**Visit note: night patrol robot for outdoor sites**

The customer guards solar parks and storage yards, and runs its own small workshop. Guards can't cover every row at night, so it wants a four-wheel ground robot that patrols by camera, light and voice. It will take 20 a year.

**Where it drives**
- Through 1,000 mm gates and under panel tables 900 mm above level ground.
- It must turn round on the spot in a 1,700 mm aisle.
- Rutted grass and gravel, slopes to 15°. All four wheels must keep the ground with one wheel 200 mm higher than the rest. Stones 90 mm high pass underneath.
- At least 4.5 km/h, and three hours a charge at an average of 300 W.
- Rain and wet grass. The electronics must stay dry; no IP number is asked for.

**What it must take**
- The wheels of the customer's yard carts: 4.00-7, 410 mm across, four M10 bolts on a 110 mm circle, 68 mm pilot.
- Its sensor kit: scanning lidar (56 mm square, four M2.5 on a 43 mm square), stereo camera (124 x 29 x 26 mm, two M4 95 mm apart), night camera, horn speaker and work lamps.
- A spotlight that turns 90° to each side.

**Handling and safety**
- At most 120 kg, so that four guards can lift it into a van.
- A guard at either end can stop it by hand, to ISO 13850. It also stops when the radio is lost.
- With a flat battery it can be freed and towed.
- A technician reaches the front electronics without taking panels off.

**Money**
- EUR 15,000 each to make, without the sensor kit. One-off tooling for the whole series: at most EUR 5,000.

## Design

## What the ground asks

I budget 90 kg. Adding up the pieces gives about 103 kg, an estimate still to be weighed, so I size everything at 103 kg: 1,010 N, or 253 N a wheel.

- **Slope of 15°:** 1,010 x sin 15° x 0.205 m / 4 = 13 N m a wheel.
- **One wheel carrying half the weight against a twist stop:** 505 N x 0.378 m = 190 N m.
- **Grounded at the middle, both axles hanging:** 505 N x 0.356 m = 180 N m of bending.
- **Jolts:** I take 3 g for everything mounted; the mounts have still to be worked out for it.

## Four wheels down, and round in the aisle

| Choice | Option | At the brief's limits | Verdict |
|---|---|---|---|
| Uneven ground | Rigid frame | One wheel hangs 200 mm in the air | Out |
| | Four sprung arms | 50 mm up or down at each wheel; four arms and springs, and drives that move with them | Too many pieces |
| | Two bodies that twist about a lengthwise joint | asin(200/756) = 15.3° at one joint, no springs | Chosen |
| Steering | Steered front wheels, 35° lock | 712 / tan 35° = 1,017 mm radius at the rear axle, so a circle over 2 m | Out |
| | Skid steering | Tail corners sweep 1,472 mm | Chosen |
| Drive | One motor a side, with chains | The chain would cross the twisting joint | Out |
| | One gearmotor a wheel | Only cables cross | Chosen |
| Shell | Moulded covers | Large moulds for 20 sets a year use up the tooling money | Out |
| | Flat and folded sheet | No tools of its own | Chosen |

The wheelbase is 712 mm and the track 756 mm. Turning on the spot at a tyre friction of 0.8 takes 0.8 x 253 x 356/519 = 139 N, or 28 N m a wheel. 

## A drive that pushes in from outside

Each motor gives 0.8 N m at 4,500 rpm. Through a 64:1 planetary gearbox at 90% that is 46 N m at 70 rpm, or 5.4 km/h. The driver's limit of 1.22 N m gives 70 N m. The jaw coupling is rated 60 N m, 120 peak. The spring-applied brake holds 1.2 x 64 = 77 N m against the slope's 13.

Coupling, bearings and axle sit in one turned housing, with the gearmotor screwed to its inner end, all in line with the wheel. Its 115.8 mm pilot enters a 116 mm bore in the axle box, and eight M6 screws hold the flange.

I size the bearings for half the weight on one wheel: 505 N down and, at a friction of 0.8, 404 N sideways at the tyre. The 6205 outer bearing then sees (505 x 103 + 404 x 205) / 57.5 = 2.3 kN, against a static rating of about 7.8 kN. At its keyseat the 25 mm axle carries about 101 N m on 1,250 mm³: 81 MPa, where C45 yields at about 300. Each turn on the spot gives at most half of it, or some 85 MPa with the keyseat's notch, against about 200 in reversed bending.

## The waist

A hollow flanged shaft on the rear frame turns in two 6014 bearings in the front frame. Their centres are 59 mm apart, so 180 N m puts 3.1 kN on each, about a tenth of their static rating. The large bearings leave room for a 55 mm bore, through which six lines are drawn with their plugs and lugs on. These twist over about 550 mm between two grommets.

Two bare posts meet two rubber-sleeved ones at 30° each way. One pair takes 190 / 0.105 = 1.8 kN; the 20 mm stem sees 60 MPa. Its foot takes about 103 N m on one M10 screw, whose preload must be settled before release.

A 110 x 3 mm tube joins the waist to each axle box. In bending it sees 180,000 / 26,300 = 7 MPa.

## Materials and processes

5052 takes an inside bend radius of one thickness. 6061 serves where threads and bores are cut.

| Pieces | Material | Process |
|---|---|---|
| Axle pans | 5052, 3 mm | laser, bend, weld |
| Drive plates, root plates, bulkheads | 6061, 8 mm | laser, threads cut in the welded frame; drive plates and bulkheads also milled |
| Spines | 6061 tube | saw, weld |
| Trays, walls, decks, panels, ribs, racks, brackets | 5052, 2 mm | laser; folded pieces bent |
| Bows, battery straps, hatch | 5052, 3 mm | laser; bows and straps bent |
| Shoulder tabs, drip cover | 5052, 1 mm | laser, bend |
| Bearing housings, stop posts, spacers, hub caps | 6061 | turn |
| Axles, hubs, waist shaft | C45 | turn, mill; hubs also broached |
| Hub washers | S235 | laser |
| Handle | 304 rod | bend |
| Window pane; curbs and clip pads; battery pads | acrylic; EPDM; foam | laser |
| Body boards | FR4 | etched |

Tabs, pins and sockets locate the frame for welding. The waist's seat, pilot and holes are then cut in one set-up, square to the drive plates. Each housing's bearing seats are turned in one chucking.

## Power, stop and leads

The battery is bought: 25.6 V x 40 Ah = 1,024 Wh, or 3.4 h at 300 W. Four motors at 18 A take 72 A of its 100 A.

A latching button on the tail and a run signal hold a safety relay. The run signal drops when both radio receivers lose the link. The relay cuts torque and brake supply at once, and the contactor 0.5 s later.

The battery lies behind the rear axle. The main supply gear sits in the rear bay, the computer in the front one. The stereo camera sits in the hood. Lidar, night camera, horn and work lamps stand on top of the bodies, and a servo with 5.8 N m peak pans the spotlight.

A cover keeps rain that passes the hinge and hood seams off the front electronics. Four drains in each floor let water out. A rubber curb rings the large cable opening in each floor.

## Building and opening it

1. Weld and machine the frames, build the waist, and bolt both frames to it.
2. Draw the waist lines through while the axle boxes are empty.
3. Push in the four drives, built on the bench.
4. Screw on the trays, then fit electronics, battery and leads.
5. Close the shells and bolt on the wheels.

The lid opens 95° on two gas springs. Four hand releases free the brakes: two behind the nose hatch, two under the tail.

## Check against the brief

- **Gate, 1,000 mm:** met, 868 mm over the tyres.
- **Aisle, 1,700 mm:** met, 1,472 mm.
- **Height, 900 mm:** met, 795 mm at the spotlight on level ground.
- **One wheel 200 mm up:** met, 15.3° of the 30° available each way.
- **Stones, 90 mm:** met on level ground, 110 mm under the bulkheads; there is less with a wheel down in a rut. Both wheels of one side in a 32 mm rut leave only 90 mm: the customer must give its ruts' depth, and deeper ones need a higher frame.
- **Slope, 15°:** torque met, 13 of 46 N m; grip on wet grass to be tested.
- **Speed, 4.5 km/h:** met, 5.4.
- **Three hours at 300 W:** met with a new battery, 3.4 h by capacity; missed once it has aged to 80%, 2.7 h. It needs at least 44 Ah, and more for the cold; cold nights and ageing to be tested.
- **Mass, 120 kg:** met by the 103 kg estimate, which overruns my own budget by 13 kg; to be weighed. It has no grips for the four guards, and needs them.
- **Cart wheels and sensor kit:** wheels met, on four M10 at 110 mm and a 67.8 mm pilot; lidar and stereo camera met, on their 43 mm square and 95 mm pitch. The customer must give the sizes of night camera, horn and lamps, which I assumed. The lidar's top is 12 mm below the rear roof, so it is blind behind.
- **Spotlight, 90° each way:** met by the pan joint as drawn, 90° each way; the servo must be ordered with 180° of travel.
- **Stop by hand from either end:** missed. The only button is on the tail, 520 mm up. A second must go on the front, in series with it, and both at least 600 mm up, as ISO 13850 advises; this takes another line through the waist. The model below has none of the changes named in this section, and can't be released without them.
- **Radio loss and ISO 13850:** to be tested; the stop circuit's performance level, at least PL c, has to be calculated.
- **Freeing and towing:** releases and two eyes at each end are there; towing to be tested.
- **Rain:** missed in the rear bay, to be tested in the front one. The outer seams aren't sealed, and the rear electronics have no drip cover; they need one, clear of the roof's leads.
- **Front electronics without taking panels off:** missed. The lid opens, but the drip cover must be unscrewed and drawn forward, and much of the electronics lies under the fixed deck and hood. The rack must slide forward under the open lid, on longer leads and with no cover to take off; the leads that rise through the floor just ahead of it must then pass beneath it, and the height for that has to be worked out.
- **20 a year, EUR 15,000 and EUR 5,000 tooling:** not costed, which must be done before release. Sheet metal, standard bought drives and the lack of moulds serve it.

The 10 mm gap between the bodies shears as they twist, so hands must stay clear. The bodies' facing edges must stand 120 mm apart, ISO 13854's gap for an arm, with a guard round the stop posts, which can be reached from below even now. This takes 55 mm from each bay, and as the rear one is full, the tail must move out as far and then sweeps 1,565 of the aisle's 1,700 mm.

There is no bumper. Each end needs a pressure-sensitive one that trips the safety relay, as the lidar is blind behind; its depth has to be worked out from the stopping distance and the aisle.

design.py (build123d, millimetres) builds the pieces and their assembly, and ends with product, the parts list, where each made piece names the folder of its shop programs. Its other words: bodies: what moves as one, the first standing still; joins: how the copies of a body hold; joints: a tree, each at 0 in the pose drawn; stops: copies that meet at the end of a range; loops: pins that close a linkage; couples: gears, screws, belts and cables; rolls: how it runs on the floor; cables: drawn only; order: each copy with the way it comes from, and how far; show: about six seconds of the product at work; along: threaded on before the wire is fixed; yearly: how many are made in a year; spec: the ratings, loads, sizes and flows of such a product; drives: what moves each axis. Part 1 of 4:

FILE: design.py
"""Articulated four-wheel patrol robot: two sheet-metal bodies that twist about a hollow waist, a gearmotor at each wheel."""
import math
from collections import defaultdict
from contextlib import contextmanager
from itertools import pairwise

from build123d import *


# Each body is measured from the middle of the waist: x away from the waist, z up. The two share their frames and drives.
SIDES = (-1, 1)


def sin(degrees):
    return math.sin(math.radians(degrees))


def cos(degrees):
    return math.cos(math.radians(degrees))


def tan(degrees):
    return math.tan(math.radians(degrees))


# ---------------------------------------------------------------- axes
AXLE_X = 356
HALF_TRACK = 378
TYRE_R = 205
TWIST = 16
WAIST_RANGE = 30  # each way
LID_RANGE = 95
PAN_RANGE = 90  # each way
GEAR_RATIO = 64
PITCH = math.degrees(math.atan2(HALF_TRACK * sin(TWIST), 2 * AXLE_X))

# ---------------------------------------------------------------- sheet and fasteners
SHEET = 2  # every inside bend radius is one thickness
HEAVY = 3  # axle pans, bows and battery straps
PLATE = 8  # drive plates, root plates and bulkheads
THIN = 1  # drip cover
LEAD_IN, CORNER_R = 0.5, 2
CLEAR = {2.5: 2.9, 3: 3.4, 4: 4.8, 5: 5.8, 6: 6.6, 8: 9, 10: 11}  # ISO 273; coarse for M4 and M5, which join bent sheets
CLINCH = {3: (4.2, 6.3, 1.5), 4: (5.4, 7.9, 2), 5: (6.4, 8.7, 2), 6: (8.7, 11, 4)}  # hole, body, height
CAP_HEAD = {2.5: (4.5, 2), 3: (5.5, 2.5), 4: (7, 3), 5: (8.5, 4), 6: (10, 5), 8: (13, 6), 10: (16, 8)}  # ISO 4762: head, key
BUTTON_HEAD = {3: (5.7, 1.65, 2), 4: (7.6, 2.2, 2.5), 5: (9.5, 2.75, 3)}  # ISO 7380: head, height, key
LOCK_NUT = {5: (8, 4.7, 6.2), 6: (10, 5.2, 7), 8: (13, 6.8, 9.2)}  # ISO 7040: flats, hexagon, height
WASHER_M6 = (6.4, 12, 1.6)  # ISO 7089
GROMMET_HOLE, GROMMET_BORE = 16, 4  # the bare hole passes a plug, and the slit grommet is then laid round its lead
DRAIN_D = 8

# ---------------------------------------------------------------- wheel: 4.00-7 lug tyre on a split rim
RIM_SEAT_R, RIM_LIP_R, RIM_HALF_W, RIM_DISC_R = 89, 108, 36, 80
CARCASS_R, CARCASS_HALF_W, CARCASS_WALL = 186, 53, 7
CROWN_R, LUG_HALF_W, LUGS, TYRE_TURN = 130, 56, 11, 18
LUG_ROWS = [(-10, 0, 36, 14), (24, 13, 44, 13), (60, 20, 54, 11)]  # across the tread, angle round it, root, tip
TUBE_R, TUBE_BORE, VALVE_Z, VALVE_TURN = 134, 42, 22, 22.5
HUB_PCD, RIM_PCD, HUB_PILOT_D = 110, 140, 68

# ---------------------------------------------------------------- frame
FLOOR_Z = 87
BOX_X, BOX_Y = 82, 244  # half length and half width of the axle box
BOX_BACK = AXLE_X - BOX_X
BOX_CHAMFER = 52
SPINE_D, SPINE_WALL, SPINE_PLAY, SPINE_SOCKET, CABLE_WAY_D = 110, 3, 0.4, 1.5, 100
BULKHEAD_X, SEAT_D, SEAT_DEPTH = 58, 162, 1  # the seat of the waist's flange is faced after welding
BULKHEAD_BACK = BULKHEAD_X - SEAT_DEPTH + PLATE
BULKHEAD = [(60, FLOOR_Z), (128, 16), (128, -16), (100, -95)]
BULKHEAD_SCREW_Y, PLATE_SCREW_X, EDGE_TAP = 40, (-45, 0, 45), 10
ROOT_W, ROOT_SCREW_Y, ROOT_PINS, PIN_D, PIN_L = 160, (-66, -26, 26, 66), [(-58, -58), (58, 58)], 6, 12
PAN_TAB, PAN_TAB_PLAY, PAN_TAB_AT = 24, 0.2, 45  # tabs of the pan, which locate the drive plates
WAIST_GROMMET_D, WAIST_GROMMET_GRIP = 60, 0.4
WAIST_LINES = {"plus": (8, 7, 13), "minus": (8, -7, 13), "net": (6, -8, 0), "bus": (6, 8, 0), "logic": (6, -6, -13), "safe": (6, 6, -13)}  # diameter, y, z
BRACE_W, BRACE_Z, BRACE_FLANGE, BRACE_WINDOW = 160, -22, 30, (486, 66, 170)  # the hand hole: middle, length, width

# ---------------------------------------------------------------- wheel drive, along its axle from the robot's middle
HOUSING_PILOT_D, HOUSING_BARREL_D, HOUSING_FLANGE_D, HOUSING_STEP_D, HOUSING_NOSE_D = 116, 114, 148, 108, 66
HOUSING_FLANGE_T, HOUSING_PCD, HOUSING_SCREWS, HOUSING_END = 8, 132, 8, 354
HOUSING_NECK = (88, 216, 20)  # diameter, start, width
HOUSING_PILOT_L, HOUSING_PLAY, COUPLING_ROOM_D = 5, 0.2, 62
GEARBOX_FACE, GEARBOX_PILOT_D, GEARBOX_PCD, GEARBOX_FLANGE_T = 202, 80, 100, 8
MOTOR_D, ENCODER_Z, BRAKE_Z, MOTOR_Z, GEARBOX_Z, GEARBOX_SHAFT_END = 80, 8, 24, 54, 120, 228
MOTOR_PLUG_R, MOTOR_PLUGS = 50, {"feedback": 16, "brake": 40, "phases": 100}
RELEASE_Z, RELEASE_SEAT, RELEASE_THREAD, RELEASE_D, RELEASE_L, RELEASE_TURN = 34, 43, (10, 8), 12, 46, 90  # the brake's hand release
BEARING_6005, INNER_BEARING_Z, BEARING_6205, OUTER_BEARING_Z = (25, 47, 12), 269, (25, 52, 15), 325
AXLE_SPACER_D, AXLE_SPACER_Z = 31, INNER_BEARING_Z + BEARING_6005[2]
BEARING_END = OUTER_BEARING_Z + BEARING_6205[2]
HOUSING_THROAT_D, AXLE_SEAL, AXLE_SEAL_Z = 42, (40, 52, 7), 346
END_PLAY, PILOT_PLAY, SLIP, TIGHT = 0.2, 0.05, 0.02, 0.01
HOUSING_CLIP = (55, 2.15, 2)  # DIN 472, 52 mm
AXLE_START, AXLE_END, AXLE_COLLAR_D, AXLE_D = 243, 371, 31, BEARING_6205[0]
COUPLING_D, COUPLING_START, COUPLING_END, COUPLING_HUB_L = 56, 206, 264, 20  # a jaw coupling with clamp hubs
JAWS, JAW_ANGLE, JAW_ROOT_D, SPIDER_BORE, CLAMP_SCREW = 3, 40, 30, 26, (-20, 8)
DRIVE_KEY, DRIVE_KEY_Z = (8, 7, 18, 4, 3.3), COUPLING_END - COUPLING_HUB_L / 2  # DIN 6885: width, height, length, depth in shaft and hub
HUB_KEY, HUB_KEY_Z = (8, 7, 28, 4, 3.3), 356  # DIN 6885
KEY_GRIP = 0.02  # keyseats P9
HUB_FACE = HALF_TRACK - SHEET
HUB_FLANGE_D, HUB_FLANGE_T, HUB_NECK_D, HUB_NECK_Z, HUB_END = 132, 10, 50, 356, 382
SCALLOP_R, SCALLOP_AT = 38, 74
HUB_RECESS_D, HUB_RECESS_Z, HUB_WASHER_D, HUB_WASHER_T, AXLE_TAP = 40, 372, 34, 4, 18
HUB_LAND_D = 33  # bears on the inner ring alone
CAP_T, CAP_SPIGOT, CAP_PLAY, CAP_PRY = 3, 5.5, 0.1, (58, 1.2)
CAP_RING, CAP_GROOVE = (36, 2), (36.6, -4.2, 2.5)  # O-ring; its groove: diameter, start, width

# ---------------------------------------------------------------- waist, along the robot
WAIST_FLANGE_D, WAIST_PCD, WAIST_SCREWS, WAIST_PILOT_D, WAIST_PILOT = 158, 142, 6, 118, 2
SHAFT_FLANGE_T, WAIST_FLANGE_T = 8, 14
WAIST_BORE, WAIST_HOUSING_D, WAIST_THROAT_D, WAIST_MOUTH, WAIST_SHAFT_END = 55, 122, 104, -39, 71
SHAFT_HOLLOW = [(104, -57), (70, -30)]  # counterbores: diameter, end
BEARING_6014, WAIST_BEARINGS, WAIST_SEAL = (70, 110, 20), (-23, 36), (80, 110, 10)
WAIST_SHOULDER_Z = WAIST_BEARINGS[1] + BEARING_6014[2]
TAB_WASHER, TAB_SLOT = (85, 98, 1.5), (9, 4, 50)  # MB14: face, outside, thickness; its slot: width, depth, start
WAIST_NUT_Z = WAIST_SHOULDER_Z + TAB_WASHER[2]  # the nut's slots stand clear of the housing, for a hook spanner
WAIST_CLIP = (113, 2.15, 2)  # snap ring for a 110 mm bore
WAIST_THREAD_PITCH, WAIST_RELIEF = 2, (66.8, 52, 4)  # M70 x 2 for a KM14 nut; relief: diameter, start, width
SPACER_D, SPACER_L = 80, WAIST_BEARINGS[1] - WAIST_BEARINGS[0] - BEARING_6014[2]
PROBE_X, MAGNET_RING = 19, (SPACER_D, 92, 10)
STOP_R, POST_D, POST_FOOT_D, POST_FOOT_L, POST_TAP, BUFFER_D, BUFFER_L = 105, 20, 40, 32, 22, 32, 44
POST_GAP = 4  # each post's tip clears the other post's shoulder, so that only the buffer is struck
POST_L = 2 * (BULKHEAD_X - SEAT_DEPTH) - POST_FOOT_L - POST_GAP
BUFFER_ANGLE = WAIST_RANGE + 2 * math.degrees(math.asin((POST_D + BUFFER_D) / 4 / STOP_R))
POSTS = [(side * STOP_R, 0) for side in SIDES]
BUFFERS = [(side * STOP_R * cos(BUFFER_ANGLE), -STOP_R * sin(BUFFER_ANGLE)) for side in SIDES]

# ---------------------------------------------------------------- both bodies
HALF_W = 412
INNER_W = HALF_W - SHEET
GAP = 5  # each body's share of the gap at the waist
SEAM = 0.5
DECK_Z = 360
BAY_W, SHELF_Z, SKIRT_Z = 275, 250, 223  # the tray's bay, wheel shelves and outer flanges
FLOOR_TOP = FLOOR_Z + SHEET
FLOOR_WINDOW, WINDOW_R, CURB = (338, 104, 380), 15, 8  # middle, length, width; the curb round it
DRAIN_X, DRAIN_Y = (22, 552), 256
TRAY_SCREW_Z = 233
CORNER_LEG, CORNER_HOLE, BRACKET_W = 40, 28, 20
MARKER_L, MARKER_H, MARKER_T, MARKER_PITCH, MARKER_WAY = 106, 30, 8, 88, 12

# ---------------------------------------------------------------- front body
HINGE_X, HINGE_Y, HINGE_L, HINGE_LEAF, KNUCKLE_R, HINGE_PIN_D = 115, 348, 102, 32, 4, 4
HINGE_HOLES = [(20, y) for y in (-36, 0, 36)]
LID_SLOPE, LID_W, LID_GAP = 11.5, 400, 3
LIP_ANGLE, LIP_L, LIP_INSET, LIP_DROP = 30, 12, 11, 9
SHOULDER_X, FACET_ANGLE = 405, 33
NOSE_X, NOSE_Z, NOSE_LEAN = 647, 248, 20
FRONT_ARCH = [(GAP, 80), (96, 80), (227, 222), (SHOULDER_X - SEAM, 222)]
FRONT_TRAY_SCREWS, FRONT_SKIRT_END, FRONT_BAY_END = (187, 389), 400, 570
DECK_SCREW_X, DECK_STUDS, WALL_FLANGE_L, WALL_FLANGE_W = 58, [(23, -250), (23, 250)], 30, 360
DECK_FLANGE_H = 20
HOOD_RIB_Y, HOOD_RIB_TOE, HOOD_RIB_L, HOOD_RIB_FLANGE, HOOD_RIB_STUDS = 165, 15, 290, 24, (90, 275)  # the two ribs close in toward the hood's tip
HOOD_RIB_FOOT, HOOD_RIB_LEG, HOOD_RIB_KNEE, HOOD_RIB_TIP = (90, 8), 24, 262, 24
COVER_X, COVER_W, COVER_Z, COVER_LIP, COVER_TOE, COVER_HEEL = (95, 405), 224, 248, 12, 246, (275, 225)
COVER_SCREWS = [(x, side * 236) for x in (130, 250) for side in SIDES]
SHOULDER_SCREW_Z, SHOULDER_HOLE, SHOULDER_LEG = 261, 24, 35
FACET_ARCH = [(73, 226), (208, 122)]
FACET_SCREWS, FACET_MARKER, FACET_GAP = [(250, 227), (223, 140)], (157, 232), 3
NOSE_TOP, NOSE_KNEE, NOSE_FOOT, NOSE_FOOT_W = -6, -149, -296, 220  # down the nose plate
NOSE_SCREWS, NOSE_TRAY_SCREW, EYE_BOLT = [(226, -26), (255, -128)], (184, -72), (163, -151)
NOSE_ANGLE_FROM, NOSE_ANGLE_L, NOSE_ANGLE_LEGS, NOSE_ANGLE_TOP = 7, 131, (38, 48), 245
NOSE_FLANGE_W, NOSE_FLANGE_L = 200, 112
HATCH, HATCH_SCREWS, HATCH_T = [(102, -119), (151, -284)], [(93, -129), (141, -270)], HEAVY
NOSE_WINDOW = [(92, -174), (118, -256)]  # it opens on the front brakes' releases
HOOD_ROOT, HOOD_TIP, HOOD_H = (173, 178), (347, 87), 52
HOOD_WINDOW, HOOD_WINDOW_Z, PANE = (146, 30), 338, (160, 40, 2)
STEREO, STEREO_X, STEREO_PITCH, STEREO_LEG = (26, 124, 29), 312, 95, 32
AERIAL, AERIAL_Y = (7, 28, 0.5), 68  # on the pane, beside the camera
LIDAR_X, LIDAR_W, LIDAR_BASE, LIDAR_H, LIDAR_PITCH = 79, 56, 23, 42, 43
LIDAR_GROMMET = (46, 52)
HANDLE_X, HANDLE_PITCH, HANDLE_H, HANDLE_D, HANDLE_BEND = 611, 128, 33, 8, 13
HANDLE_TAP = 9
CLIP_X, CLIP_W, CLIP_TOP, CLIP_DROP, CLIP_GAP = 357, 38, 34, 26, 2.5
CLIP_PAD, PAD_T, CLIP_SQUEEZE, CLIP_NOTCH = (24, 10), 3, 0.2, 28
LAMP_X, LAMP_Y, LAMP_SIZE, LAMP_LENS_D, LAMP_LENS_Y, LAMP_FINS = 401, 255, (46, 66, 35), 25, 15, 8
LAMP_GROMMET = 36  # behind each lamp
YOKE_W, YOKE_L, YOKE_EAR, YOKE_H, LUG_R = 36, 24, 7, 17, 8
STAY_X, STAY_SCREW_Y = 183, 230
STAY_FOOT, STAY_PIN, STAY_EAR = Vector(430, 0, 236), 26, 9  # the foot lies so high that the springs press the lid shut
STAY_TUBE_D, STAY_ROD_D, STAY_TUBE_L, STAY_FULL_STROKE, STAY_EYE_W, STAY_NECK = 15, 6, 150, 120, 9, 18
PIVOT_D, PIVOT_L, PIVOT_THREAD, PIVOT_HEAD = 8, 10, 11, (13, 5.5)  # ISO 7379, M6
RIB_X, RIB_H, LID_FLANGE_H = (130, 345), 18, 14
RIB_Y = BAY_W - SHEET - 2 * WASHER_M6[2] - PIVOT_L
DECK_CLIP, LID_CLIP, CABLE_CLIP_H = (80, 225), (60, 290), 6  # where the lamps' leads are held

# ---------------------------------------------------------------- rear body
TAIL_X, ROOF_Z = 610, 414
ROOF_W = HALF_W - (ROOF_Z - DECK_Z)
SHOULDER_L = (ROOF_Z - DECK_Z) / sin(45)
MITRE = SHEET * tan(22.5)
REAR_ARCH = [(GAP, FLOOR_Z), (99, FLOOR_Z), (232, 216), (476, 216), (557, 138), (TAIL_X, 138)]
BOW_X, BOW_W, BOW_FOOT, BOW_FOOT_HOLE = (197, 400), 30, 370, 385
BOW_SIDE_Z, BOW_SHOULDER, BOW_ROOF_Y = 337, 20, 183
SPARE_HOLES, SPARE_D = [(BOW_X[0], 308), (BOW_X[1], 308), (BOW_X[1], 226)], 5
WALL_HOLES = [(186, 348, 5), (348, 329, 12)]
TAIL_SCREW_Z, REAR_MARKER = (152, 348), (78, 306)
TAIL_FLANGE_W, TAIL_FLANGE_H, TAIL_FLANGE_SCREW, TAIL_EYE = 264, 30, (190, 105), (235, 105)
TAB_T, TAB_W, TAB_L, TAB_AT = 1, 18, 32, 12
PAN_AT, SERVO, SERVO_NOSE, SERVO_Z, SERVO_HORN = (100, 258), (65, 30, 48), 15, 8, (25, 5)
SERVO_SCREWS, CRADLE_H, CRADLE_SCREWS = [(-42, 18), (6, 18)], 25, (-34, -2)
PAN_ARM_Z = SERVO_Z + SERVO[2] + SERVO_HORN[1]
PAN_ARM_W, PAN_ARM_REACH, PAN_ARM_BACK, PAN_ARM_DROP, PAN_ARM_EYE, HORN_PITCH = 50, 32, 28, 32, 12, 16
SPOT_YOKE_H, SPOT_TILT, SPOT_SIZE, SPOT_BEZEL, SPOT_LENS_D, SPOT_LENS_PITCH = 32, 15, (54, 68), 9, 26, 29
HORN_AT, HORN_TILT, HORN_AXIS, HORN_DRIVER, HORN_RIBS, HORN_L, HORN_MOUTH = (166, -268), 10, 54, (90, 55), 12, 110, (164, 88)
CAMERA_X, CAMERA_SIZE, CAMERA_Z, CAMERA_EYE_D, CAMERA_EYE_Y = 20, (22, 122, 44), 11, 22, 38
CAMERA_FOOT_W, CAMERA_FOOT_H, CAMERA_FOOT_L, CAMERA_SCREW_Y, CAMERA_SCREW_Z = 96, 34, 30, 30, 25
ROOF_GROMMETS = {"servo": (170, 270), "spot": (164, 238), "horn": (250, -268), "camera": (31, -96)}
TAIL_PORTS = {"stop": (-205, 315), "antenna": (-300, 315), "charge": (-205, 215)}  # 22 mm panel holes
PORT_D, ISOLATOR_AT, ISOLATOR_D, ISOLATOR_PITCH = 22, (205, 300), 44, 62

# ---------------------------------------------------------------- battery and electronics
VOLTS = 25.6
BATTERY, BATTERY_X, BATTERY_POST = (175, 260, 210), 507, (-69, 90)
BATTERY_TRAY_W, BATTERY_TRAY_H, BATTERY_TRAY_WINDOW, STRAP_X, STRAP_W, STRAP_SCREW_Y = 316, 33, (125, 200), (472, 562), 25, 145
FOAM_T, FOAM_SQUEEZE, FOAM_L, FOAM_Y = 8, 2, 50, 100  # each pad presses with about 100 N, close to a strap's leg
FOAM_GAP = FOAM_T - FOAM_SQUEEZE
POST_FUSE, POST_FUSE_WAYS = (28, 84, 34), {"drive": -28, "charge": -56}
MOUNT_D, MOUNT_H = 20, 15
RACK_X, RACK_W, RACK_Z = (37, 270), {"front": 215, "rear": 262}, FLOOR_TOP + MOUNT_H + SHEET
MOUNTS = [(x, side * 197) for x in (48, 245) for side in SIDES]
BOARD, BOARD_T, BOARD_AT, BOARD_HOLES, STANDOFF_L = (100, 80), 1.6, (88, -138), (90, 70), 10
BOARD_Z = RACK_Z - SHEET + STANDOFF_L
BOARD_PLUGS = {"supply": (-31, 31), "lamp 1": (-14, 31), "lamp 2": (1, 31), "marker 1": (16, 31), "marker 2": (31, 31), "charge": (44, 14), "radio": (44, -16),
               "bus in": (-31, -32), "bus out": (-16, -32), "host": (0, -32), "signal": (16, -32), "run": (31, -32)}
EAR, EAR_T, PLUG_H, LUG_L, LUG_H = 14, 2, 8, 17, 18
# module: size, its screws across its length, its sockets (x, y, poles), and the lugs on its M8 studs (the stud's x and y, the way the lug points)
MODULES = {
    "Motor driver": ((100, 160, 40), (-38, 38), {"bus": (-38, 0, 3), "safe": (-38, 20, 6), "resistor": (-38, -20, 2)}, {"plus": (-38, 48, 90), "minus": (-38, -48, -90)}),
    "Braking resistor": ((28, 64, 25), (0,), {"in": (0, 22, 2)}, {}),
    "Receiver": ((22, 36, 12), (0,), {"data": (0, -9, 5), "aerial": (0, 9, 1)}, {}),
    "Computer": ((104, 124, 52), (-40, 40), {"supply": (40, 48, 2), "net": (40, 22, 8), "board": (40, -48, 3), "inertial": (40, -26, 4), "camera": (-40, -22, 4), "lidar": (-40, -48, 4)}, {}),
    "Converter": ((74, 60, 32), (0,), {"in": (26, 16, 2), "through": (26, -16, 2), "out": (-26, 16, 3)}, {}),
    "Inertial unit": ((44, 36, 18), (0,), {"data": (0, 0, 4)}, {}),
    "Router": ((100, 66, 30), (0,), {"supply": (-38, 20, 2), "net": (38, 20, 8), "antenna": (38, -2, 1), "camera": (-38, -20, 8), "amplifier": (-38, 0, 8), "board": (38, -22, 3)}, {}),
    "Amplifier": ((70, 46, 26), (0,), {"supply": (25, 12, 2), "net": (-24, -12, 8), "horn": (-24, 12, 3)}, {}),
    "Servo converter": ((50, 28, 18), (0,), {"supply": (16, 0, 2), "signal": (-16, -7, 4), "servo": (-16, 7, 3)}, {}),
    "Safety relay": ((84, 45, 40), (0,), {"supply": (-30, -12, 2), "run": (-10, -12, 4), "stop": (10, -12, 5), "mirror": (30, -12, 3), "front": (-26, 12, 6), "rear": (-4, 12, 6), "contactor": (26, 12, 7)}, {}),
    "Precharger": ((56, 34, 20), (0,), {"enable": (-14, 8, 7), "coil": (14, 8, 2), "out": (-18, -8, 1), "in": (18, -8, 1)}, {}),
    "Contactor": ((60, 56, 58), (0,), {"coil": (0, 20, 2), "mirror": (-14, 17, 3)},
                  {"in": (15, 0, 90), "tap": (15, 0, -90), "precharge in": (15, 0, 0), "out": (-15, 0, -90), "precharge out": (-15, 0, 180)}),
    "Branch fuses": ((50, 56, 24), (0,), {}, {"in": (0, -16, 0), "rear": (-14, 14, 90), "front": (14, 14, 90)}),
    "Minus bar": ((120, 22, 14), (0,), {}, {"logic": (-45, 0, 90), "rear": (-15, 0, -90), "front": (15, 0, 90), "battery": (45, 0, 90), "charge": (45, 0, -90)}),
    "Fuse block": ((84, 60, 30), (0,), {"front": (6, 20, 2), "safety": (6, -20, 2), "router": (-12, 20, 2), "board": (-12, -20, 2), "amplifier": (-30, 20, 2), "servo": (-30, -20, 2)},
                   {"plus": (28, 14, 90), "minus": (28, -14, -90)}),
}
DRIVER_PLUG_Z = 22
RACKS = {
    "front": {"Motor driver": (208, 0), "Braking resistor": (208, 146), "Receiver": (50, 125), "Computer": (90, -8), "Converter": (100, 136), "Inertial unit": (200, -150)},
    "rear": {"Motor driver": (208, 0), "Braking resistor": (251, -143), "Receiver": (100, -225), "Router": (88, -42), "Amplifier": (80, 50), "Servo converter": (96, 140), "Safety relay": (102, 222),
             "Precharger": (178, 224), "Contactor": (178, 142), "Branch fuses": (244, 140), "Minus bar": (205, -236), "Fuse block": (188, -144)},
}
SERVICE_LOOP_X = 395  # the roof's leads run aft so far and back, so that it can be lifted and stood on edge

# ---------------------------------------------------------------- places on the bodies; z of a seat points out of the work
OVER = Rot(180, 0, 0)
ALONG_X = Rot(0, 90, 0)
LID = Pos(HINGE_X, 0, DECK_Z + KNUCKLE_R) * Rot(0, LID_SLOPE, 0)
LID_TOP = -KNUCKLE_R
NOSE = Plane((NOSE_X, 0, NOSE_Z), (0, 1, 0), (cos(NOSE_LEAN), 0, -sin(NOSE_LEAN))).location
TAIL = Plane((TAIL_X, 0, 0), (0, 1, 0), (1, 0, 0)).location
PAN = Pos(*PAN_AT, ROOF_Z) * Rot(0, 0, 180)
CAMERA = Pos(CAMERA_X, 0, ROOF_Z) * Rot(0, 0, 180)


def both(points):
    """Points and their mirror images across the middle."""
    return [(side * y, z) for y, z in points for side in SIDES]


def outline(half):
    """A symmetric outline from its one half, given from the top down."""
    return [*((-y, z) for y, z in half), *half[::-1]]


def plan(half):
    """A symmetric plan from its one half, given from the waist outward."""
    return [*((x, -y) for x, y in half), *half[::-1]]


def ring(pcd, count, start=0):
    return [(pcd / 2 * cos(start + 360 * k / count), pcd / 2 * sin(start + 360 * k / count)) for k in range(count)]


def lid_z(x):
    return DECK_Z + KNUCKLE_R - KNUCKLE_R / cos(LID_SLOPE) - (x - HINGE_X) * tan(LID_SLOPE)


def down_lid(x):
    """How far down the lid, from its pin, the place x lies."""
    return (x - HINGE_X) / cos(LID_SLOPE) + KNUCKLE_R * tan(LID_SLOPE)


def nose_x(z):
    return NOSE_X - (NOSE_Z - z) * tan(NOSE_LEAN)


def facet_y(x, inset=0):
    return HALF_W - (x - SHOULDER_X) * tan(FACET_ANGLE) - inset / cos(FACET_ANGLE)


def facet_frame(side):
    return Pos(SHOULDER_X, side * HALF_W, 0) * Rot(0, 0, -side * FACET_ANGLE)


def shoulder_frame(side):
    """On the foot of the rear body's sloping shoulder."""
    return Pos(0, side * HALF_W, DECK_Z) * Rot(-side * 45, 0, 0)


def side_seat(side, x, z):
    return Pos(x, side * HALF_W, z) * Rot(-side * 90, 0, 0)


def facet_seat(side, along, z):
    return facet_frame(side) * Pos(along, 0, z) * Rot(-side * 90, 0, 0)


def shoulder_seat(side, x):
    return shoulder_frame(side) * Pos(x, -side * BOW_SHOULDER, 0)


def marker_holes(x, z):
    return [(x + side * MARKER_PITCH / 2, z) for side in SIDES]


def hood_rib_frame(side):
    """x runs along the middle of the rib's flange, from where it would meet the wall."""
    return Pos(GAP + SHEET, side * HOOD_RIB_Y, 0) * Rot(0, 0, -side * HOOD_RIB_TOE)


def hood_rib_place(side):
    """Its web stands against the wall."""
    web = HOOD_RIB_FLANGE / 2 - SHEET * (side > 0)
    return hood_rib_frame(side) * Pos(-side * web * tan(HOOD_RIB_TOE), 0, 0)


def lug_barrel(x, y, angle):
    return x + LUG_L * cos(angle), y + LUG_L * sin(angle)


def hinge_holes(leaf):
    return [(leaf * x, side * HINGE_Y + y) for side in SIDES for x, y in HINGE_HOLES]


def module_holes(module, x=0, y=0):
    size, rows, *_ = MODULES[module]
    return [(x + row, y + side * (size[1] + EAR) / 2) for row in rows for side in SIDES]


FRAME_SCREWS = [*((AXLE_X + x, side * (BOX_Y - PLATE / 2)) for x in PLATE_SCREW_X for side in SIDES), *((BOX_BACK - PLATE / 2, y) for y in ROOT_SCREW_Y),
                *((BULKHEAD_BACK - PLATE / 2, side * BULKHEAD_SCREW_Y) for side in SIDES)]
HOUSING_HOLES = ring(HOUSING_PCD, HOUSING_SCREWS, 22.5)
GEARBOX_HOLES = ring(GEARBOX_PCD, 4, 45)
WAIST_HOLES = ring(WAIST_PCD, WAIST_SCREWS)
HUB_HOLES = ring(HUB_PCD, 4, 45)
PAN_TABS = [(0, -FLOOR_Z, 0), *((side * BOX_X, PAN_TAB_AT, 90) for side in SIDES)]  # x, z, and the way each lies
RIM_HOLES = ring(RIM_PCD, 4)
STANDOFFS = [(BOARD_AT[0] + i * BOARD_HOLES[0] / 2, BOARD_AT[1] + j * BOARD_HOLES[1] / 2) for i in SIDES for j in SIDES]
STRAP_SCREWS = [(x, side * STRAP_SCREW_Y) for x in STRAP_X for side in SIDES]
ROOF_SCREWS = [(x, side * BOW_ROOF_Y) for x in BOW_X for side in SIDES]
LIDAR_SCREWS = [(LIDAR_X + i * LIDAR_PITCH / 2, j * LIDAR_PITCH / 2) for i in SIDES for j in SIDES]
CORNER_Y = INNER_W - CORNER_HOLE
RIB_STUDS = [tuple((hood_rib_place(side) * Pos(x, 0, 0)).position)[:2] for side in SIDES for x in HOOD_RIB_STUDS]
DECK_SCREW_Z = DECK_Z - SHEET - CORNER_HOLE
TAIL_SCREW_X = TAIL_X - SHEET - CORNER_HOLE
TAIL_SCREWS = both([(CORNER_Y, z) for z in TAIL_SCREW_Z] + [TAIL_FLANGE_SCREW])
ISOLATOR_SCREWS = [(ISOLATOR_AT[0] + side * ISOLATOR_PITCH / 2, ISOLATOR_AT[1]) for side in SIDES]
CAMERA_FOOT_HOLES = [(-CAMERA_SIZE[0] + CAMERA_FOOT_L / 2, side * CAMERA_SCREW_Y) for side in SIDES]
MARKER_GROMMET_X, MARKER_GROMMET_Z = 520, 226  # in the front tray's walls
INNER_SECTION = [(ROOF_W - MITRE - SEAM, ROOF_Z - SHEET), (INNER_W - SEAM, DECK_Z - MITRE)]
STAY_HEAD = (LID * Pos(down_lid(STAY_X), 0, LID_TOP - SHEET - STAY_PIN)).position
STAY_L = (STAY_HEAD - STAY_FOOT).length
STAY_STROKE = ((LID * Rot(0, -LID_RANGE, 0) * LID.inverse() * Pos(STAY_HEAD)).position - STAY_FOOT).length - STAY_L
STAY_DEAD = (STAY_FOOT - LID.position).length - (STAY_HEAD - LID.position).length - STAY_L


# ================================================================ sketches and edges that many pieces share
def strip(points, t=SHEET):
    """The section of a bent sheet: the points lie on one face, and the metal to their left."""
    line = [Vector(p) for p in points]
    left = [Vector(a.Y - b.Y, b.X - a.X).normalized() for a, b in pairwise(line)]
    far = [p + (m + n) * (t / (1 + m.dot(n))) for p, m, n in zip(line, [left[0], *left], [*left, left[-1]])]
    with BuildSketch() as section:
        Polygon(*line, *far[::-1], align=None)
        for p, q, m, n in zip(line[1:], far[1:], left, left[1:]):
            inside, outside = (q, p) if m.cross(n).Z > 0 else (p, q)
            fillet(section.vertices().sort_by_distance(inside)[0], t)
            fillet(section.vertices().sort_by_distance(outside)[0], 2 * t)
    return section.sketch


def stepped(*steps):
    """The half section of a round piece from its steps (diameter, from, to), in order round the section."""
    with BuildSketch(Plane.XZ) as section:
        Polygon(*dict.fromkeys(corner for d, a, b in steps for corner in ((d / 2, a), (d / 2, b))), align=None)
    return section.sketch


def blunt(*corners):
    """A panel's outline, with its corners rounded so that they don't cut."""
    with BuildSketch() as face:
        Polygon(*corners, align=None)
        fillet([v for v in face.vertices() if all(e.length > 10 for e in face.edges() if e.distance_to(v) < 0.001)], CORNER_R)
    return face.sketch


def rims(part, *wanted):
    """The circular edges of the given (diameter, height)."""
    circles = part.edges().filter_by(GeomType.CIRCLE)
    return [e for e in circles for d, z in wanted if abs(2 * e.radius - d) < 0.005 and abs(e.arc_center.Z - z) < 0.005]


def ends(part, axis, far, count=1):
    """The short edges along an axis that lie furthest in the direction far: a bracket's corners."""
    return [e for group in part.edges().filter_by(axis).group_by(Axis((0, 0, 0), far))[-count:] for e in group]


# ================================================================ frame
def make_axle_pan():
    section = Plane.XZ * strip([(-BOX_X, FLOOR_Z), (-BOX_X, -FLOOR_Z), (BOX_X - BOX_CHAMFER, -FLOOR_Z), (BOX_X, BOX_CHAMFER - FLOOR_Z), (BOX_X, FLOOR_Z)], HEAVY)
    with BuildPart() as pan:
        extrude(section, BOX_Y - PLATE, both=True)
        with BuildSketch(Plane.XZ):
            with Locations(*[Pos(x, z) * Rot(0, 0, turn) for x, z, turn in PAN_TABS]):
                Rectangle(PAN_TAB, 2 * HEAVY)
            Rectangle(2 * BOX_X, 2 * FLOOR_Z, mode=Mode.INTERSECT)
        extrude(amount=BOX_Y - SEAM, both=True)
        with Locations(Pos(-BOX_X, 0, 0) * ALONG_X):
            Hole(WAIST_GROMMET_D / 2, 2 * HEAVY)
        with Locations(*[Pos(-BOX_X, y, z) * ALONG_X for y, z in ROOT_PINS]):
            Hole(PIN_D / 2, 2 * HEAVY)
        with Locations(*[Pos(BOX_X, side * RELEASE_Z, 0) * ALONG_X for side in SIDES]):
            Hole(GROMMET_HOLE / 2, 2 * HEAVY)
        with Locations((-BOX_CHAMFER / 2, 0, -FLOOR_Z)):
            Hole(DRAIN_D / 2, 2 * HEAVY)
    return pan.part


def make_drive_plate():
    with BuildPart() as plate:
        with BuildSketch() as face:
            Rectangle(2 * BOX_X, 2 * FLOOR_Z)
            fillet(face.vertices().group_by(Axis.Y)[0], 2 * HEAVY)
            Circle(HOUSING_PILOT_D / 2, mode=Mode.SUBTRACT)
            with Locations(*[Pos(x, z) * Rot(0, 0, turn) for x, z, turn in PAN_TABS]):
                Rectangle(PAN_TAB + PAN_TAB_PLAY, 2 * HEAVY, mode=Mode.SUBTRACT)
        extrude(amount=PLATE)
        chamfer(rims(plate, (HOUSING_PILOT_D, PLATE)), LEAD_IN)
        with Locations(*HOUSING_HOLES):
            Hole(3)  # M6
        with Locations(*[Pos(x, FLOOR_Z, PLATE / 2) * Rot(-90, 0, 0) for x in PLATE_SCREW_X]):
            Hole(2, EDGE_TAP)  # M4
    return plate.part


def make_root_plate():
    """Leads the spine's bending into the pan's floor and the tray. The spine passes through it and stops on the pan."""
    with BuildPart() as plate:
        with BuildSketch():
            RectangleRounded(ROOT_W, 2 * FLOOR_Z, 2 * HEAVY)
            Circle((SPINE_D + SPINE_PLAY) / 2, mode=Mode.SUBTRACT)
            with Locations(*ROOT_PINS):
                Circle(PIN_D / 2, mode=Mode.SUBTRACT)
        extrude(amount=PLATE)
        with Locations(*[Pos(y, FLOOR_Z, PLATE / 2) * Rot(-90, 0, 0) for y in ROOT_SCREW_Y]):
            Hole(2, EDGE_TAP)  # M4
    return plate.part


def make_spine():
    with BuildPart() as spine:
        with BuildSketch():
            Circle(SPINE_D / 2)
            Circle(SPINE_D / 2 - SPINE_WALL, mode=Mode.SUBTRACT)
        extrude(amount=BOX_BACK - BULKHEAD_BACK + SPINE_SOCKET)
    return spine.part


def make_bulkhead():
    """Its face toward the waist is on top, and the spine's socket underneath."""
    with BuildPart() as bulkhead:
        with BuildSketch() as face:
            Polygon(*outline(BULKHEAD), align=None)
            fillet(face.vertices(), 8)
            Circle(CABLE_WAY_D / 2, mode=Mode.SUBTRACT)
            with Locations(*[(y, x) for x, y in WAIST_HOLES]):
                Circle(CLEAR[8] / 2, mode=Mode.SUBTRACT)
            with Locations(*POSTS, *BUFFERS):
                Circle(CLEAR[10] / 2, mode=Mode.SUBTRACT)
        extrude(amount=-PLATE)
        Hole(SEAT_D / 2, SEAT_DEPTH)
        Hole(WAIST_PILOT_D / 2, SEAT_DEPTH + WAIST_PILOT + LEAD_IN)
        chamfer(rims(bulkhead, (WAIST_PILOT_D, -SEAT_DEPTH)), LEAD_IN)
        with Locations(Pos(0, 0, -PLATE) * OVER):
            Hole((SPINE_D + SPINE_PLAY) / 2, SPINE_SOCKET)
        with Locations(*[Pos(side * BULKHEAD_SCREW_Y, FLOOR_Z, -PLATE / 2) * Rot(-90, 0, 0) for side in SIDES]):
            Hole(2, EDGE_TAP)  # M4
    return bulkhead.part


def make_nose_brace():
    """Leads a blow on the nose's foot into the front axle box."""
    corner = nose_x(BRACE_Z) - SHEET / cos(NOSE_LEAN)
    with BuildPart() as brace:
        extrude(Plane.XZ * strip([(AXLE_X + BOX_X, BRACE_Z), (corner, BRACE_Z), (corner + BRACE_FLANGE * sin(NOSE_LEAN), BRACE_Z + BRACE_FLANGE * cos(NOSE_LEAN))]), BRACE_W, both=True)
        with BuildSketch(Plane.XY.offset(BRACE_Z)):
            with Locations((BRACE_WINDOW[0], 0)):
                RectangleRounded(*BRACE_WINDOW[1:], 20)
        extrude(amount=SHEET, mode=Mode.SUBTRACT)
        with Locations(*[NOSE * Pos(y, z) for y, z in both(HATCH_SCREWS[1:])]):
            Hole(CLINCH[5][0] / 2, 3 * SHEET)
    return brace.part


# ================================================================ wheel drive
def make_axle_housing():
    """Each bearing has a seat and a shoulder of its own, and the inner one passes freely through the outer one's."""
    flange_end, pilot_d, seat_d, inner_d = BOX_Y + HOUSING_FLANGE_T, HOUSING_PILOT_D - HOUSING_PLAY, BEARING_6205[1] - TIGHT, BEARING_6005[1] - TIGHT
    step_end, groove, room_end, (neck_d, neck, width) = flange_end + 6, BEARING_END + END_PLAY, COUPLING_END + 1, HOUSING_NECK
    with BuildPart() as housing:
        revolve(stepped((HOUSING_BARREL_D, GEARBOX_FACE, neck), (neck_d, neck, neck + width), (HOUSING_BARREL_D, neck + width, neck + width + 1),
                        (pilot_d, BOX_Y - HOUSING_PILOT_L, BOX_Y), (HOUSING_FLANGE_D, BOX_Y, flange_end),
                        (HOUSING_STEP_D, flange_end, step_end), (HOUSING_NOSE_D + 12, step_end, step_end + 2), (HOUSING_NOSE_D, step_end + 26, HOUSING_END),
                        (seat_d, HOUSING_END, groove + HOUSING_CLIP[1]), (HOUSING_CLIP[0], groove + HOUSING_CLIP[1], groove), (seat_d, groove, OUTER_BEARING_Z),  # 52 M7
                        (BEARING_6005[1] + 0.5, OUTER_BEARING_Z, AXLE_SPACER_Z + 1), (inner_d, AXLE_SPACER_Z, INNER_BEARING_Z),  # 47 M7
                        (HOUSING_THROAT_D, INNER_BEARING_Z, room_end), (COUPLING_ROOM_D, room_end, flange_end), (GEARBOX_PILOT_D, flange_end, GEARBOX_FACE)), Axis.Z)
        chamfer(rims(housing, (HOUSING_BARREL_D, GEARBOX_FACE), (HOUSING_FLANGE_D, flange_end), (HOUSING_STEP_D, step_end),
                     (HOUSING_NOSE_D, HOUSING_END), (seat_d, HOUSING_END), (GEARBOX_PILOT_D, GEARBOX_FACE)), 0.8)
        with Locations(*[(x, y, flange_end) for x, y in HOUSING_HOLES]):
            Hole(CLEAR[6] / 2, HOUSING_FLANGE_T)
        with Locations(*[(x, y, GEARBOX_FACE) for x, y in GEARBOX_HOLES]):
            Hole(3, neck - GEARBOX_FACE)  # M6
    return housing.part


def make_axle():  # the hub's bolt clamps both inner rings and their spacer against its collar
    seat_d, slip_d = AXLE_D + TIGHT, AXLE_D - SLIP
    with BuildPart() as axle:
        revolve(stepped((slip_d, AXLE_START, COUPLING_END), (AXLE_COLLAR_D, COUPLING_END, INNER_BEARING_Z), (seat_d, INNER_BEARING_Z, BEARING_END),  # 25 k6
                        (slip_d, BEARING_END + 1, AXLE_END), (0, AXLE_END, AXLE_START)), Axis.Z)
        chamfer(rims(axle, (slip_d, AXLE_START), (slip_d, AXLE_END)), LEAD_IN)
        for (width, _, length, depth, _), z in ((DRIVE_KEY, DRIVE_KEY_Z), (HUB_KEY, HUB_KEY_Z)):
            with BuildSketch(Plane.YZ.offset(AXLE_D / 2 - depth)):
                with Locations((0, z)):
                    SlotOverall(length, width - KEY_GRIP, rotation=90)
            extrude(amount=depth + 1, mode=Mode.SUBTRACT)
        with Locations((0, 0, AXLE_END)):
            Hole(4, AXLE_TAP)  # M8
    return axle.part


def make_axle_spacer():
    length = OUTER_BEARING_Z - AXLE_SPACER_Z
    with BuildPart() as spacer:
        revolve(stepped((AXLE_SPACER_D, 0, length), (AXLE_D + 0.2, length, 0)), Axis.Z)
        chamfer(spacer.edges().filter_by(GeomType.CIRCLE), LEAD_IN)
    return spacer.part


def make_hub():
    flange, bore, pilot_d = HUB_FACE - HUB_FLANGE_T, BEARING_6205[0], HUB_PILOT_D - 0.2
    with BuildPart() as hub:
        revolve(stepped((HUB_LAND_D, BEARING_END, BEARING_END + 1), (AXLE_SEAL[0], BEARING_END + 1, HUB_NECK_Z), (HUB_NECK_D, HUB_NECK_Z, flange), (HUB_FLANGE_D, flange, HUB_FACE),
                        (pilot_d, HUB_FACE, HUB_END), (HUB_RECESS_D, HUB_END, HUB_RECESS_Z), (bore, HUB_RECESS_Z, BEARING_END)), Axis.Z)
        chamfer(rims(hub, (AXLE_SEAL[0], BEARING_END + 1), (HUB_NECK_D, HUB_NECK_Z), (pilot_d, HUB_END), (HUB_RECESS_D, HUB_END), (bore, BEARING_END)), 0.8)
        with BuildSketch(Plane.XY.offset(flange)):  # scallops, which clear the rim's nuts
            with PolarLocations(SCALLOP_AT, 4):
                Circle(SCALLOP_R)
        extrude(amount=HUB_FLANGE_T, mode=Mode.SUBTRACT)
        with BuildSketch(Plane.XY.offset(BEARING_END)):
            Rectangle(bore / 2 + HUB_KEY[4], HUB_KEY[0], align=(Align.MIN, Align.CENTER))
        extrude(amount=HUB_END - BEARING_END, mode=Mode.SUBTRACT)
        with Locations(*HUB_HOLES):
            Hole(5, HUB_END)  # 4 x M10 on 110
    return hub.part


def make_hub_washer():
    with BuildPart() as washer:
        with BuildSketch():
            Circle(HUB_WASHER_D / 2)
            Circle(CLEAR[8] / 2, mode=Mode.SUBTRACT)
        extrude(amount=HUB_WASHER_T)
    return washer.part


def make_hub_cap():
    """An O-ring holds it; a blade gets into the step under its rim."""
    spigot_d, cap_d, (groove_d, groove, width), (pry_d, pry) = HUB_RECESS_D - CAP_PLAY, HUB_PILOT_D - 1, CAP_GROOVE, CAP_PRY
    with BuildPart() as cap:
        revolve(stepped((spigot_d, -CAP_SPIGOT, groove), (groove_d, groove, groove + width), (spigot_d, groove + width, 0), (pry_d, 0, pry), (cap_d, pry, CAP_T),
                        (0, CAP_T, 0), (HUB_RECESS_D - 8, 0, -CAP_SPIGOT)), Axis.Z)
        chamfer(rims(cap, (spigot_d, -CAP_SPIGOT)), LEAD_IN)
        chamfer(rims(cap, (cap_d, CAP_T)), 0.8)
    return cap.part


# ================================================================ waist
def make_waist_shaft():
    back, pilot_d, seat_d = -BULKHEAD_X - WAIST_PILOT, WAIST_PILOT_D - PILOT_PLAY, BEARING_6014[0] + TIGHT
    (relief_d, relief, width), flange = WAIST_RELIEF, SHAFT_FLANGE_T - BULKHEAD_X
    ((mouth_d, mouth), (hollow_d, hollow)), (slot_w, slot_depth, slot) = SHAFT_HOLLOW, TAB_SLOT
    with BuildPart() as shaft:
        revolve(stepped((pilot_d, back, -BULKHEAD_X), (WAIST_FLANGE_D, -BULKHEAD_X, flange), (WAIST_SEAL[0], flange, WAIST_BEARINGS[0]),
                        (seat_d, WAIST_BEARINGS[0], relief), (relief_d, relief, relief + width), (BEARING_6014[0], relief + width, WAIST_SHAFT_END),  # 70 k6, M70 x 2
                        (WAIST_BORE, WAIST_SHAFT_END, hollow), (hollow_d, hollow - 6, mouth), (mouth_d, mouth, back)), Axis.Z)
        chamfer(rims(shaft, (pilot_d, back), (WAIST_FLANGE_D, flange), (WAIST_SEAL[0], WAIST_BEARINGS[0])), 0.8)
        chamfer(rims(shaft, (BEARING_6014[0], WAIST_SHAFT_END), (WAIST_BORE, WAIST_SHAFT_END), (hollow_d, mouth)), 1.5)
        with BuildSketch(Plane.YZ.offset(BEARING_6014[0] / 2 - slot_depth)):  # for the tab of an MB14 washer
            with Locations((0, WAIST_SHAFT_END)):
                SlotOverall(2 * (WAIST_SHAFT_END - slot), slot_w, rotation=90)
        extrude(amount=slot_depth + 1, mode=Mode.SUBTRACT)
        with Locations(*[(x, y, -BULKHEAD_X) for x, y in WAIST_HOLES]):
            Hole(4, SHAFT_FLANGE_T)  # M8
    return shaft.part


def make_waist_housing():
    flange, end, pilot_d, seat_d = BULKHEAD_X - WAIST_FLANGE_T, BULKHEAD_X + WAIST_PILOT, WAIST_PILOT_D - PILOT_PLAY, BEARING_6014[1] - TIGHT
    groove = WAIST_BEARINGS[0] - END_PLAY
    with BuildPart() as housing:
        revolve(stepped((WAIST_HOUSING_D, WAIST_MOUTH, flange), (WAIST_FLANGE_D, flange, BULKHEAD_X), (pilot_d, BULKHEAD_X, end), (WAIST_THROAT_D, end, WAIST_SHOULDER_Z),
                        (seat_d, WAIST_SHOULDER_Z, groove), (WAIST_CLIP[0], groove, groove - WAIST_CLIP[1]), (seat_d, groove - WAIST_CLIP[1], WAIST_MOUTH)), Axis.Z)  # 110 M7
        chamfer(rims(housing, (WAIST_HOUSING_D, WAIST_MOUTH), (seat_d, WAIST_MOUTH), (WAIST_FLANGE_D, flange), (pilot_d, end), (WAIST_THROAT_D, end)), 0.8)
        with Locations(*[(x, y, BULKHEAD_X) for x, y in WAIST_HOLES]):
            Hole(4, WAIST_FLANGE_T)  # M8
        with Locations(Pos(-WAIST_HOUSING_D / 2, 0, PROBE_X) * ALONG_X):
            Hole(4, 12)  # M8, for the angle probe
    return housing.part


def make_waist_spacer():
    with BuildPart() as spacer:
        revolve(stepped((SPACER_D - 0.1, 0, SPACER_L), (BEARING_6014[0] + 0.3, SPACER_L, 0)), Axis.Z)
        chamfer(spacer.edges().filter_by(GeomType.CIRCLE), LEAD_IN)
    return spacer.part


def make_stop_post():
    with BuildPart() as post:
        revolve(stepped((POST_FOOT_D, 0, POST_FOOT_L), (POST_D, POST_FOOT_L, POST_L), (0, POST_L, 0)), Axis.Z)
        chamfer(rims(post, (POST_D, POST_L), (POST_FOOT_D, POST_FOOT_L)), 1)
        Hole(5, POST_TAP)  # M10
    return post.part


# ================================================================ trays
TRAY_SECTION = [(-INNER_W + SHEET, SKIRT_Z), (-INNER_W + SHEET, SHELF_Z - SHEET), (-BAY_W, SHELF_Z - SHEET), (-BAY_W, FLOOR_Z),
                (BAY_W, FLOOR_Z), (BAY_W, SHELF_Z - SHEET), (INNER_W - SHEET, SHELF_Z - SHEET), (INNER_W - SHEET, SKIRT_Z)]


def floor_holes(nuts):
    """What both floors have: the cable window, the frame's screws, clinch nuts, and a drain in each corner."""
    with BuildSketch(Plane.XY.offset(FLOOR_Z)) as holes:
        with Locations((FLOOR_WINDOW[0], 0)):
            RectangleRounded(*FLOOR_WINDOW[1:], WINDOW_R)
        with Locations(*FRAME_SCREWS):
            Circle(CLEAR[4] / 2)
        with Locations(*MOUNTS, *nuts):
            Circle(CLINCH[5][0] / 2)
        with Locations(*[(x, side * DRAIN_Y) for x in DRAIN_X for side in SIDES]):
            Circle(DRAIN_D / 2)
    return holes.sketch

def make_front_tray():
    corner, edge, inset = nose_x(FLOOR_Z) - SHEET / cos(NOSE_LEAN), INNER_W - 2 * SHEET - SEAM, SHEET + 2 * SEAM
    knee = SHOULDER_X + (facet_y(SHOULDER_X, inset) - edge) / tan(FACET_ANGLE)
    with BuildPart() as tray:
        extrude(Plane.YZ.offset(GAP + SHEET) * strip(TRAY_SECTION), FRONT_BAY_END - GAP - SHEET)
        for side in SIDES:  # the shelves follow the corner facets
            with BuildSketch(Plane.XY.offset(SKIRT_Z)):
                Polygon(*[(x, side * y) for x, y in ((FRONT_SKIRT_END, HALF_W), (FRONT_SKIRT_END, edge), (knee, edge), (FRONT_BAY_END, facet_y(FRONT_BAY_END, inset)), (FRONT_BAY_END, HALF_W))][::side], align=None)
            extrude(amount=SHELF_Z - SKIRT_Z, mode=Mode.SUBTRACT)
        extrude(Plane.XZ * strip([(FRONT_BAY_END, FLOOR_Z), (corner, FLOOR_Z), (corner + NOSE_FLANGE_L * sin(NOSE_LEAN), FLOOR_Z + NOSE_FLANGE_L * cos(NOSE_LEAN))]), NOSE_FLANGE_W, both=True)
        extrude(floor_holes(COVER_SCREWS), SHEET, mode=Mode.SUBTRACT)
        with Locations(*[Pos(STAY_FOOT.X, side * BAY_W, STAY_FOOT.Z) * Rot(90, 0, 0) for side in SIDES]):
            Hole(CLEAR[6] / 2, SHEET)
        with Locations((PROBE_X, 0, FLOOR_Z), *[Pos(MARKER_GROMMET_X, side * BAY_W, MARKER_GROMMET_Z) * Rot(90, 0, 0) for side in SIDES]):
            Hole(GROMMET_HOLE / 2, SHEET)
        with Locations(*[side_seat(side, x, TRAY_SCREW_Z) for side in SIDES for x in FRONT_TRAY_SCREWS]):
            Hole(CLINCH[5][0] / 2, 2 * SHEET)
        with BuildSketch(Plane(NOSE)):
            with Locations(*both([NOSE_TRAY_SCREW, HATCH_SCREWS[0]])):
                Circle(CLINCH[5][0] / 2)
            with Locations(*both([EYE_BOLT])):
                Circle(CLINCH[6][0] / 2)
        extrude(amount=-3 * SHEET, mode=Mode.SUBTRACT)
    return tray.part


def make_rear_tray():
    corner = TAIL_X - SHEET
    with BuildPart() as tray:
        extrude(Plane.YZ.offset(GAP + SHEET) * strip(TRAY_SECTION), corner - SEAM - GAP - SHEET)  # walls and shelves run up to the tail
        with Locations((corner, 0, FLOOR_Z)):
            Box(6 * SHEET, 2 * (TAIL_FLANGE_W + SHEET), 2 * SHEET, mode=Mode.SUBTRACT)  # the flange's reliefs
        extrude(Plane.XZ * strip([(corner - 5 * SHEET, FLOOR_Z), (corner, FLOOR_Z), (corner, FLOOR_Z + TAIL_FLANGE_H)]), TAIL_FLANGE_W, both=True)
        extrude(floor_holes(STRAP_SCREWS), SHEET, mode=Mode.SUBTRACT)
        with Locations(*[(x, side * BOW_FOOT_HOLE, SHELF_Z) for x in BOW_X for side in SIDES]):
            Hole(CLEAR[5] / 2, SHEET)
        with Locations(*[side_seat(side, BOW_X[0], TRAY_SCREW_Z) for side in SIDES], *[TAIL * Pos(y, z) for y, z in both([TAIL_FLANGE_SCREW])]):
            Hole(CLINCH[5][0] / 2, 2 * SHEET)
        with Locations(*[TAIL * Pos(y, z) for y, z in both([TAIL_EYE])]):
            Hole(CLINCH[6][0] / 2, 2 * SHEET)
    return tray.part


def make_bay_corner_left():
    """Shuts the bay off from the wheel well, between the tray's wall and the nose."""
    foot, top = [nose_x(z) - (SHEET + SEAM) / cos(NOSE_LEAN) for z in (FLOOR_Z, NOSE_ANGLE_TOP)]
    with BuildPart() as corner:
        extrude(Plane.XY.offset(FLOOR_Z) * strip([(FRONT_BAY_END, BAY_W), (FRONT_BAY_END, NOSE_FLANGE_W), (NOSE_X, NOSE_FLANGE_W)]), SHELF_Z - FLOOR_Z, dir=(0, 0, 1))
        with BuildSketch(Plane.XZ):
            Polygon((FRONT_BAY_END, FLOOR_Z), (foot, FLOOR_Z), (top, NOSE_ANGLE_TOP), (foot, SHELF_Z), (FRONT_BAY_END, SHELF_Z), align=None)
        extrude(amount=BAY_W, both=True, mode=Mode.INTERSECT)
    return corner.part


def make_bay_corner_right():
    with BuildPart() as corner:
        add(mirror(make_bay_corner_left(), Plane.XZ, mode=Mode.PRIVATE))
    return corner.part


def make_window_curb():
    """Keeps water on the floor out of the axle box."""
    with BuildPart() as curb:
        with BuildSketch():
            RectangleRounded(FLOOR_WINDOW[1] + 2 * CURB, FLOOR_WINDOW[2] + 2 * CURB, WINDOW_R + CURB)
            RectangleRounded(*FLOOR_WINDOW[1:], WINDOW_R, mode=Mode.SUBTRACT)
        extrude(amount=CURB)
    return curb.part


def make_drip_cover():
    """Stands over the front electronics and the floor's window, under the seams of hinge and hood. Its rear lip turns up, its front lip down, and air passes through it."""
    (back, front), (heel_x, heel_z), bend = COVER_X, COVER_HEEL, 3 * THIN
    with BuildPart() as cover:
        extrude(Plane.YZ.offset(back + bend) * strip([(-COVER_TOE, FLOOR_TOP), (-COVER_W, FLOOR_TOP), (-COVER_W, COVER_Z), (COVER_W, COVER_Z), (COVER_W, FLOOR_TOP), (COVER_TOE, FLOOR_TOP)], THIN),
                front - back - 2 * bend, dir=(1, 0, 0))
        with BuildSketch(Plane.XZ):
            Polygon((heel_x, FLOOR_Z), (front, FLOOR_Z), (front, heel_z), (front - bend, heel_z), (heel_x, FLOOR_TOP + COVER_LIP), align=None)
        extrude(amount=BAY_W, both=True, mode=Mode.SUBTRACT)
        extrude(Plane.XZ * strip([(back, COVER_Z + COVER_LIP), (back, COVER_Z), (back + 2 * bend, COVER_Z)], THIN), COVER_W - 2 * THIN, both=True)
        extrude(Plane.XZ * strip([(front - 2 * bend, COVER_Z), (front - THIN, COVER_Z), (front - THIN, COVER_Z - COVER_LIP)], THIN), COVER_W - 2 * THIN, both=True)
        with Locations(*[(x, y, FLOOR_TOP) for x, y in COVER_SCREWS]):
            Hole(CLEAR[5] / 2, THIN)
    return cover.part


# ================================================================ front body
def make_front_wall():
    top = DECK_Z - SHEET
    with BuildPart() as wall:
        with BuildSketch(Plane.YZ.offset(GAP)):
            with Locations((0, FLOOR_Z)):
                RectangleRounded(2 * (INNER_W - SEAM), top - 3 * SHEET - FLOOR_Z, CORNER_R, align=(Align.CENTER, Align.MIN))
        extrude(amount=SHEET)
        extrude(Plane.XZ * strip([(GAP + WALL_FLANGE_L, top), (GAP, top), (GAP, top - 5 * SHEET)]), WALL_FLANGE_W, both=True)  # carries the deck
        with Locations(*[(x, y, top) for x, y in DECK_STUDS]):
            Hole(CLEAR[5] / 2, SHEET)
    return wall.part


def make_hood_rib():  # stands on the floor against the wall, and carries deck and hood
    top, half, start, (foot, instep) = DECK_Z - SHEET, HOOD_RIB_FLANGE / 2, WALL_FLANGE_L + 3 * SHEET, HOOD_RIB_FOOT
    with BuildPart() as rib:
        with BuildSketch(Plane.XZ.offset(-half)) as web:
            Polygon((0, FLOOR_TOP), (foot, FLOOR_TOP), (foot, FLOOR_TOP + instep), (HOOD_RIB_LEG, FLOOR_TOP + instep + 4), (HOOD_RIB_LEG, HOOD_RIB_KNEE),
                    (HOOD_RIB_L, top - HOOD_RIB_TIP), (HOOD_RIB_L, top - 3 * SHEET), (0, top - 3 * SHEET), align=None)
            fillet(web.vertices().sort_by_distance((HOOD_RIB_LEG, HOOD_RIB_KNEE, 0))[0], 30)
        extrude(amount=SHEET)
        extrude(Plane.YZ.offset(start) * strip([(half, top - 5 * SHEET), (half, top), (-half, top)]), HOOD_RIB_L - start, dir=(1, 0, 0))
        with Locations(*[(x, 0, top) for x in HOOD_RIB_STUDS]):
            Hole(CLEAR[5] / 2, SHEET)
    return rib.part


def make_front_side():
    end, step = SHOULDER_X - SEAM, HINGE_X - LID_GAP + SEAM
    with BuildPart() as panel:
        with BuildSketch(Plane.XZ):
            add(blunt(*FRONT_ARCH, (end, lid_z(end)), (HINGE_X, lid_z(HINGE_X)), (step, DECK_Z - SHEET), (GAP, DECK_Z - SHEET)))
            with Locations((DECK_SCREW_X, DECK_SCREW_Z), (SHOULDER_X - SHOULDER_HOLE, SHOULDER_SCREW_Z), *[(x, TRAY_SCREW_Z) for x in FRONT_TRAY_SCREWS]):
                Circle(CLEAR[5] / 2, mode=Mode.SUBTRACT)
            with Locations(Pos(CLIP_X, lid_z(CLIP_X)) * Rot(0, 0, -LID_SLOPE)):  # the clip's pad sits in this notch
                Rectangle(CLIP_NOTCH, 2 * (PAD_T - CLIP_SQUEEZE), mode=Mode.SUBTRACT)
        extrude(amount=SHEET / 2, both=True)
    return panel.part
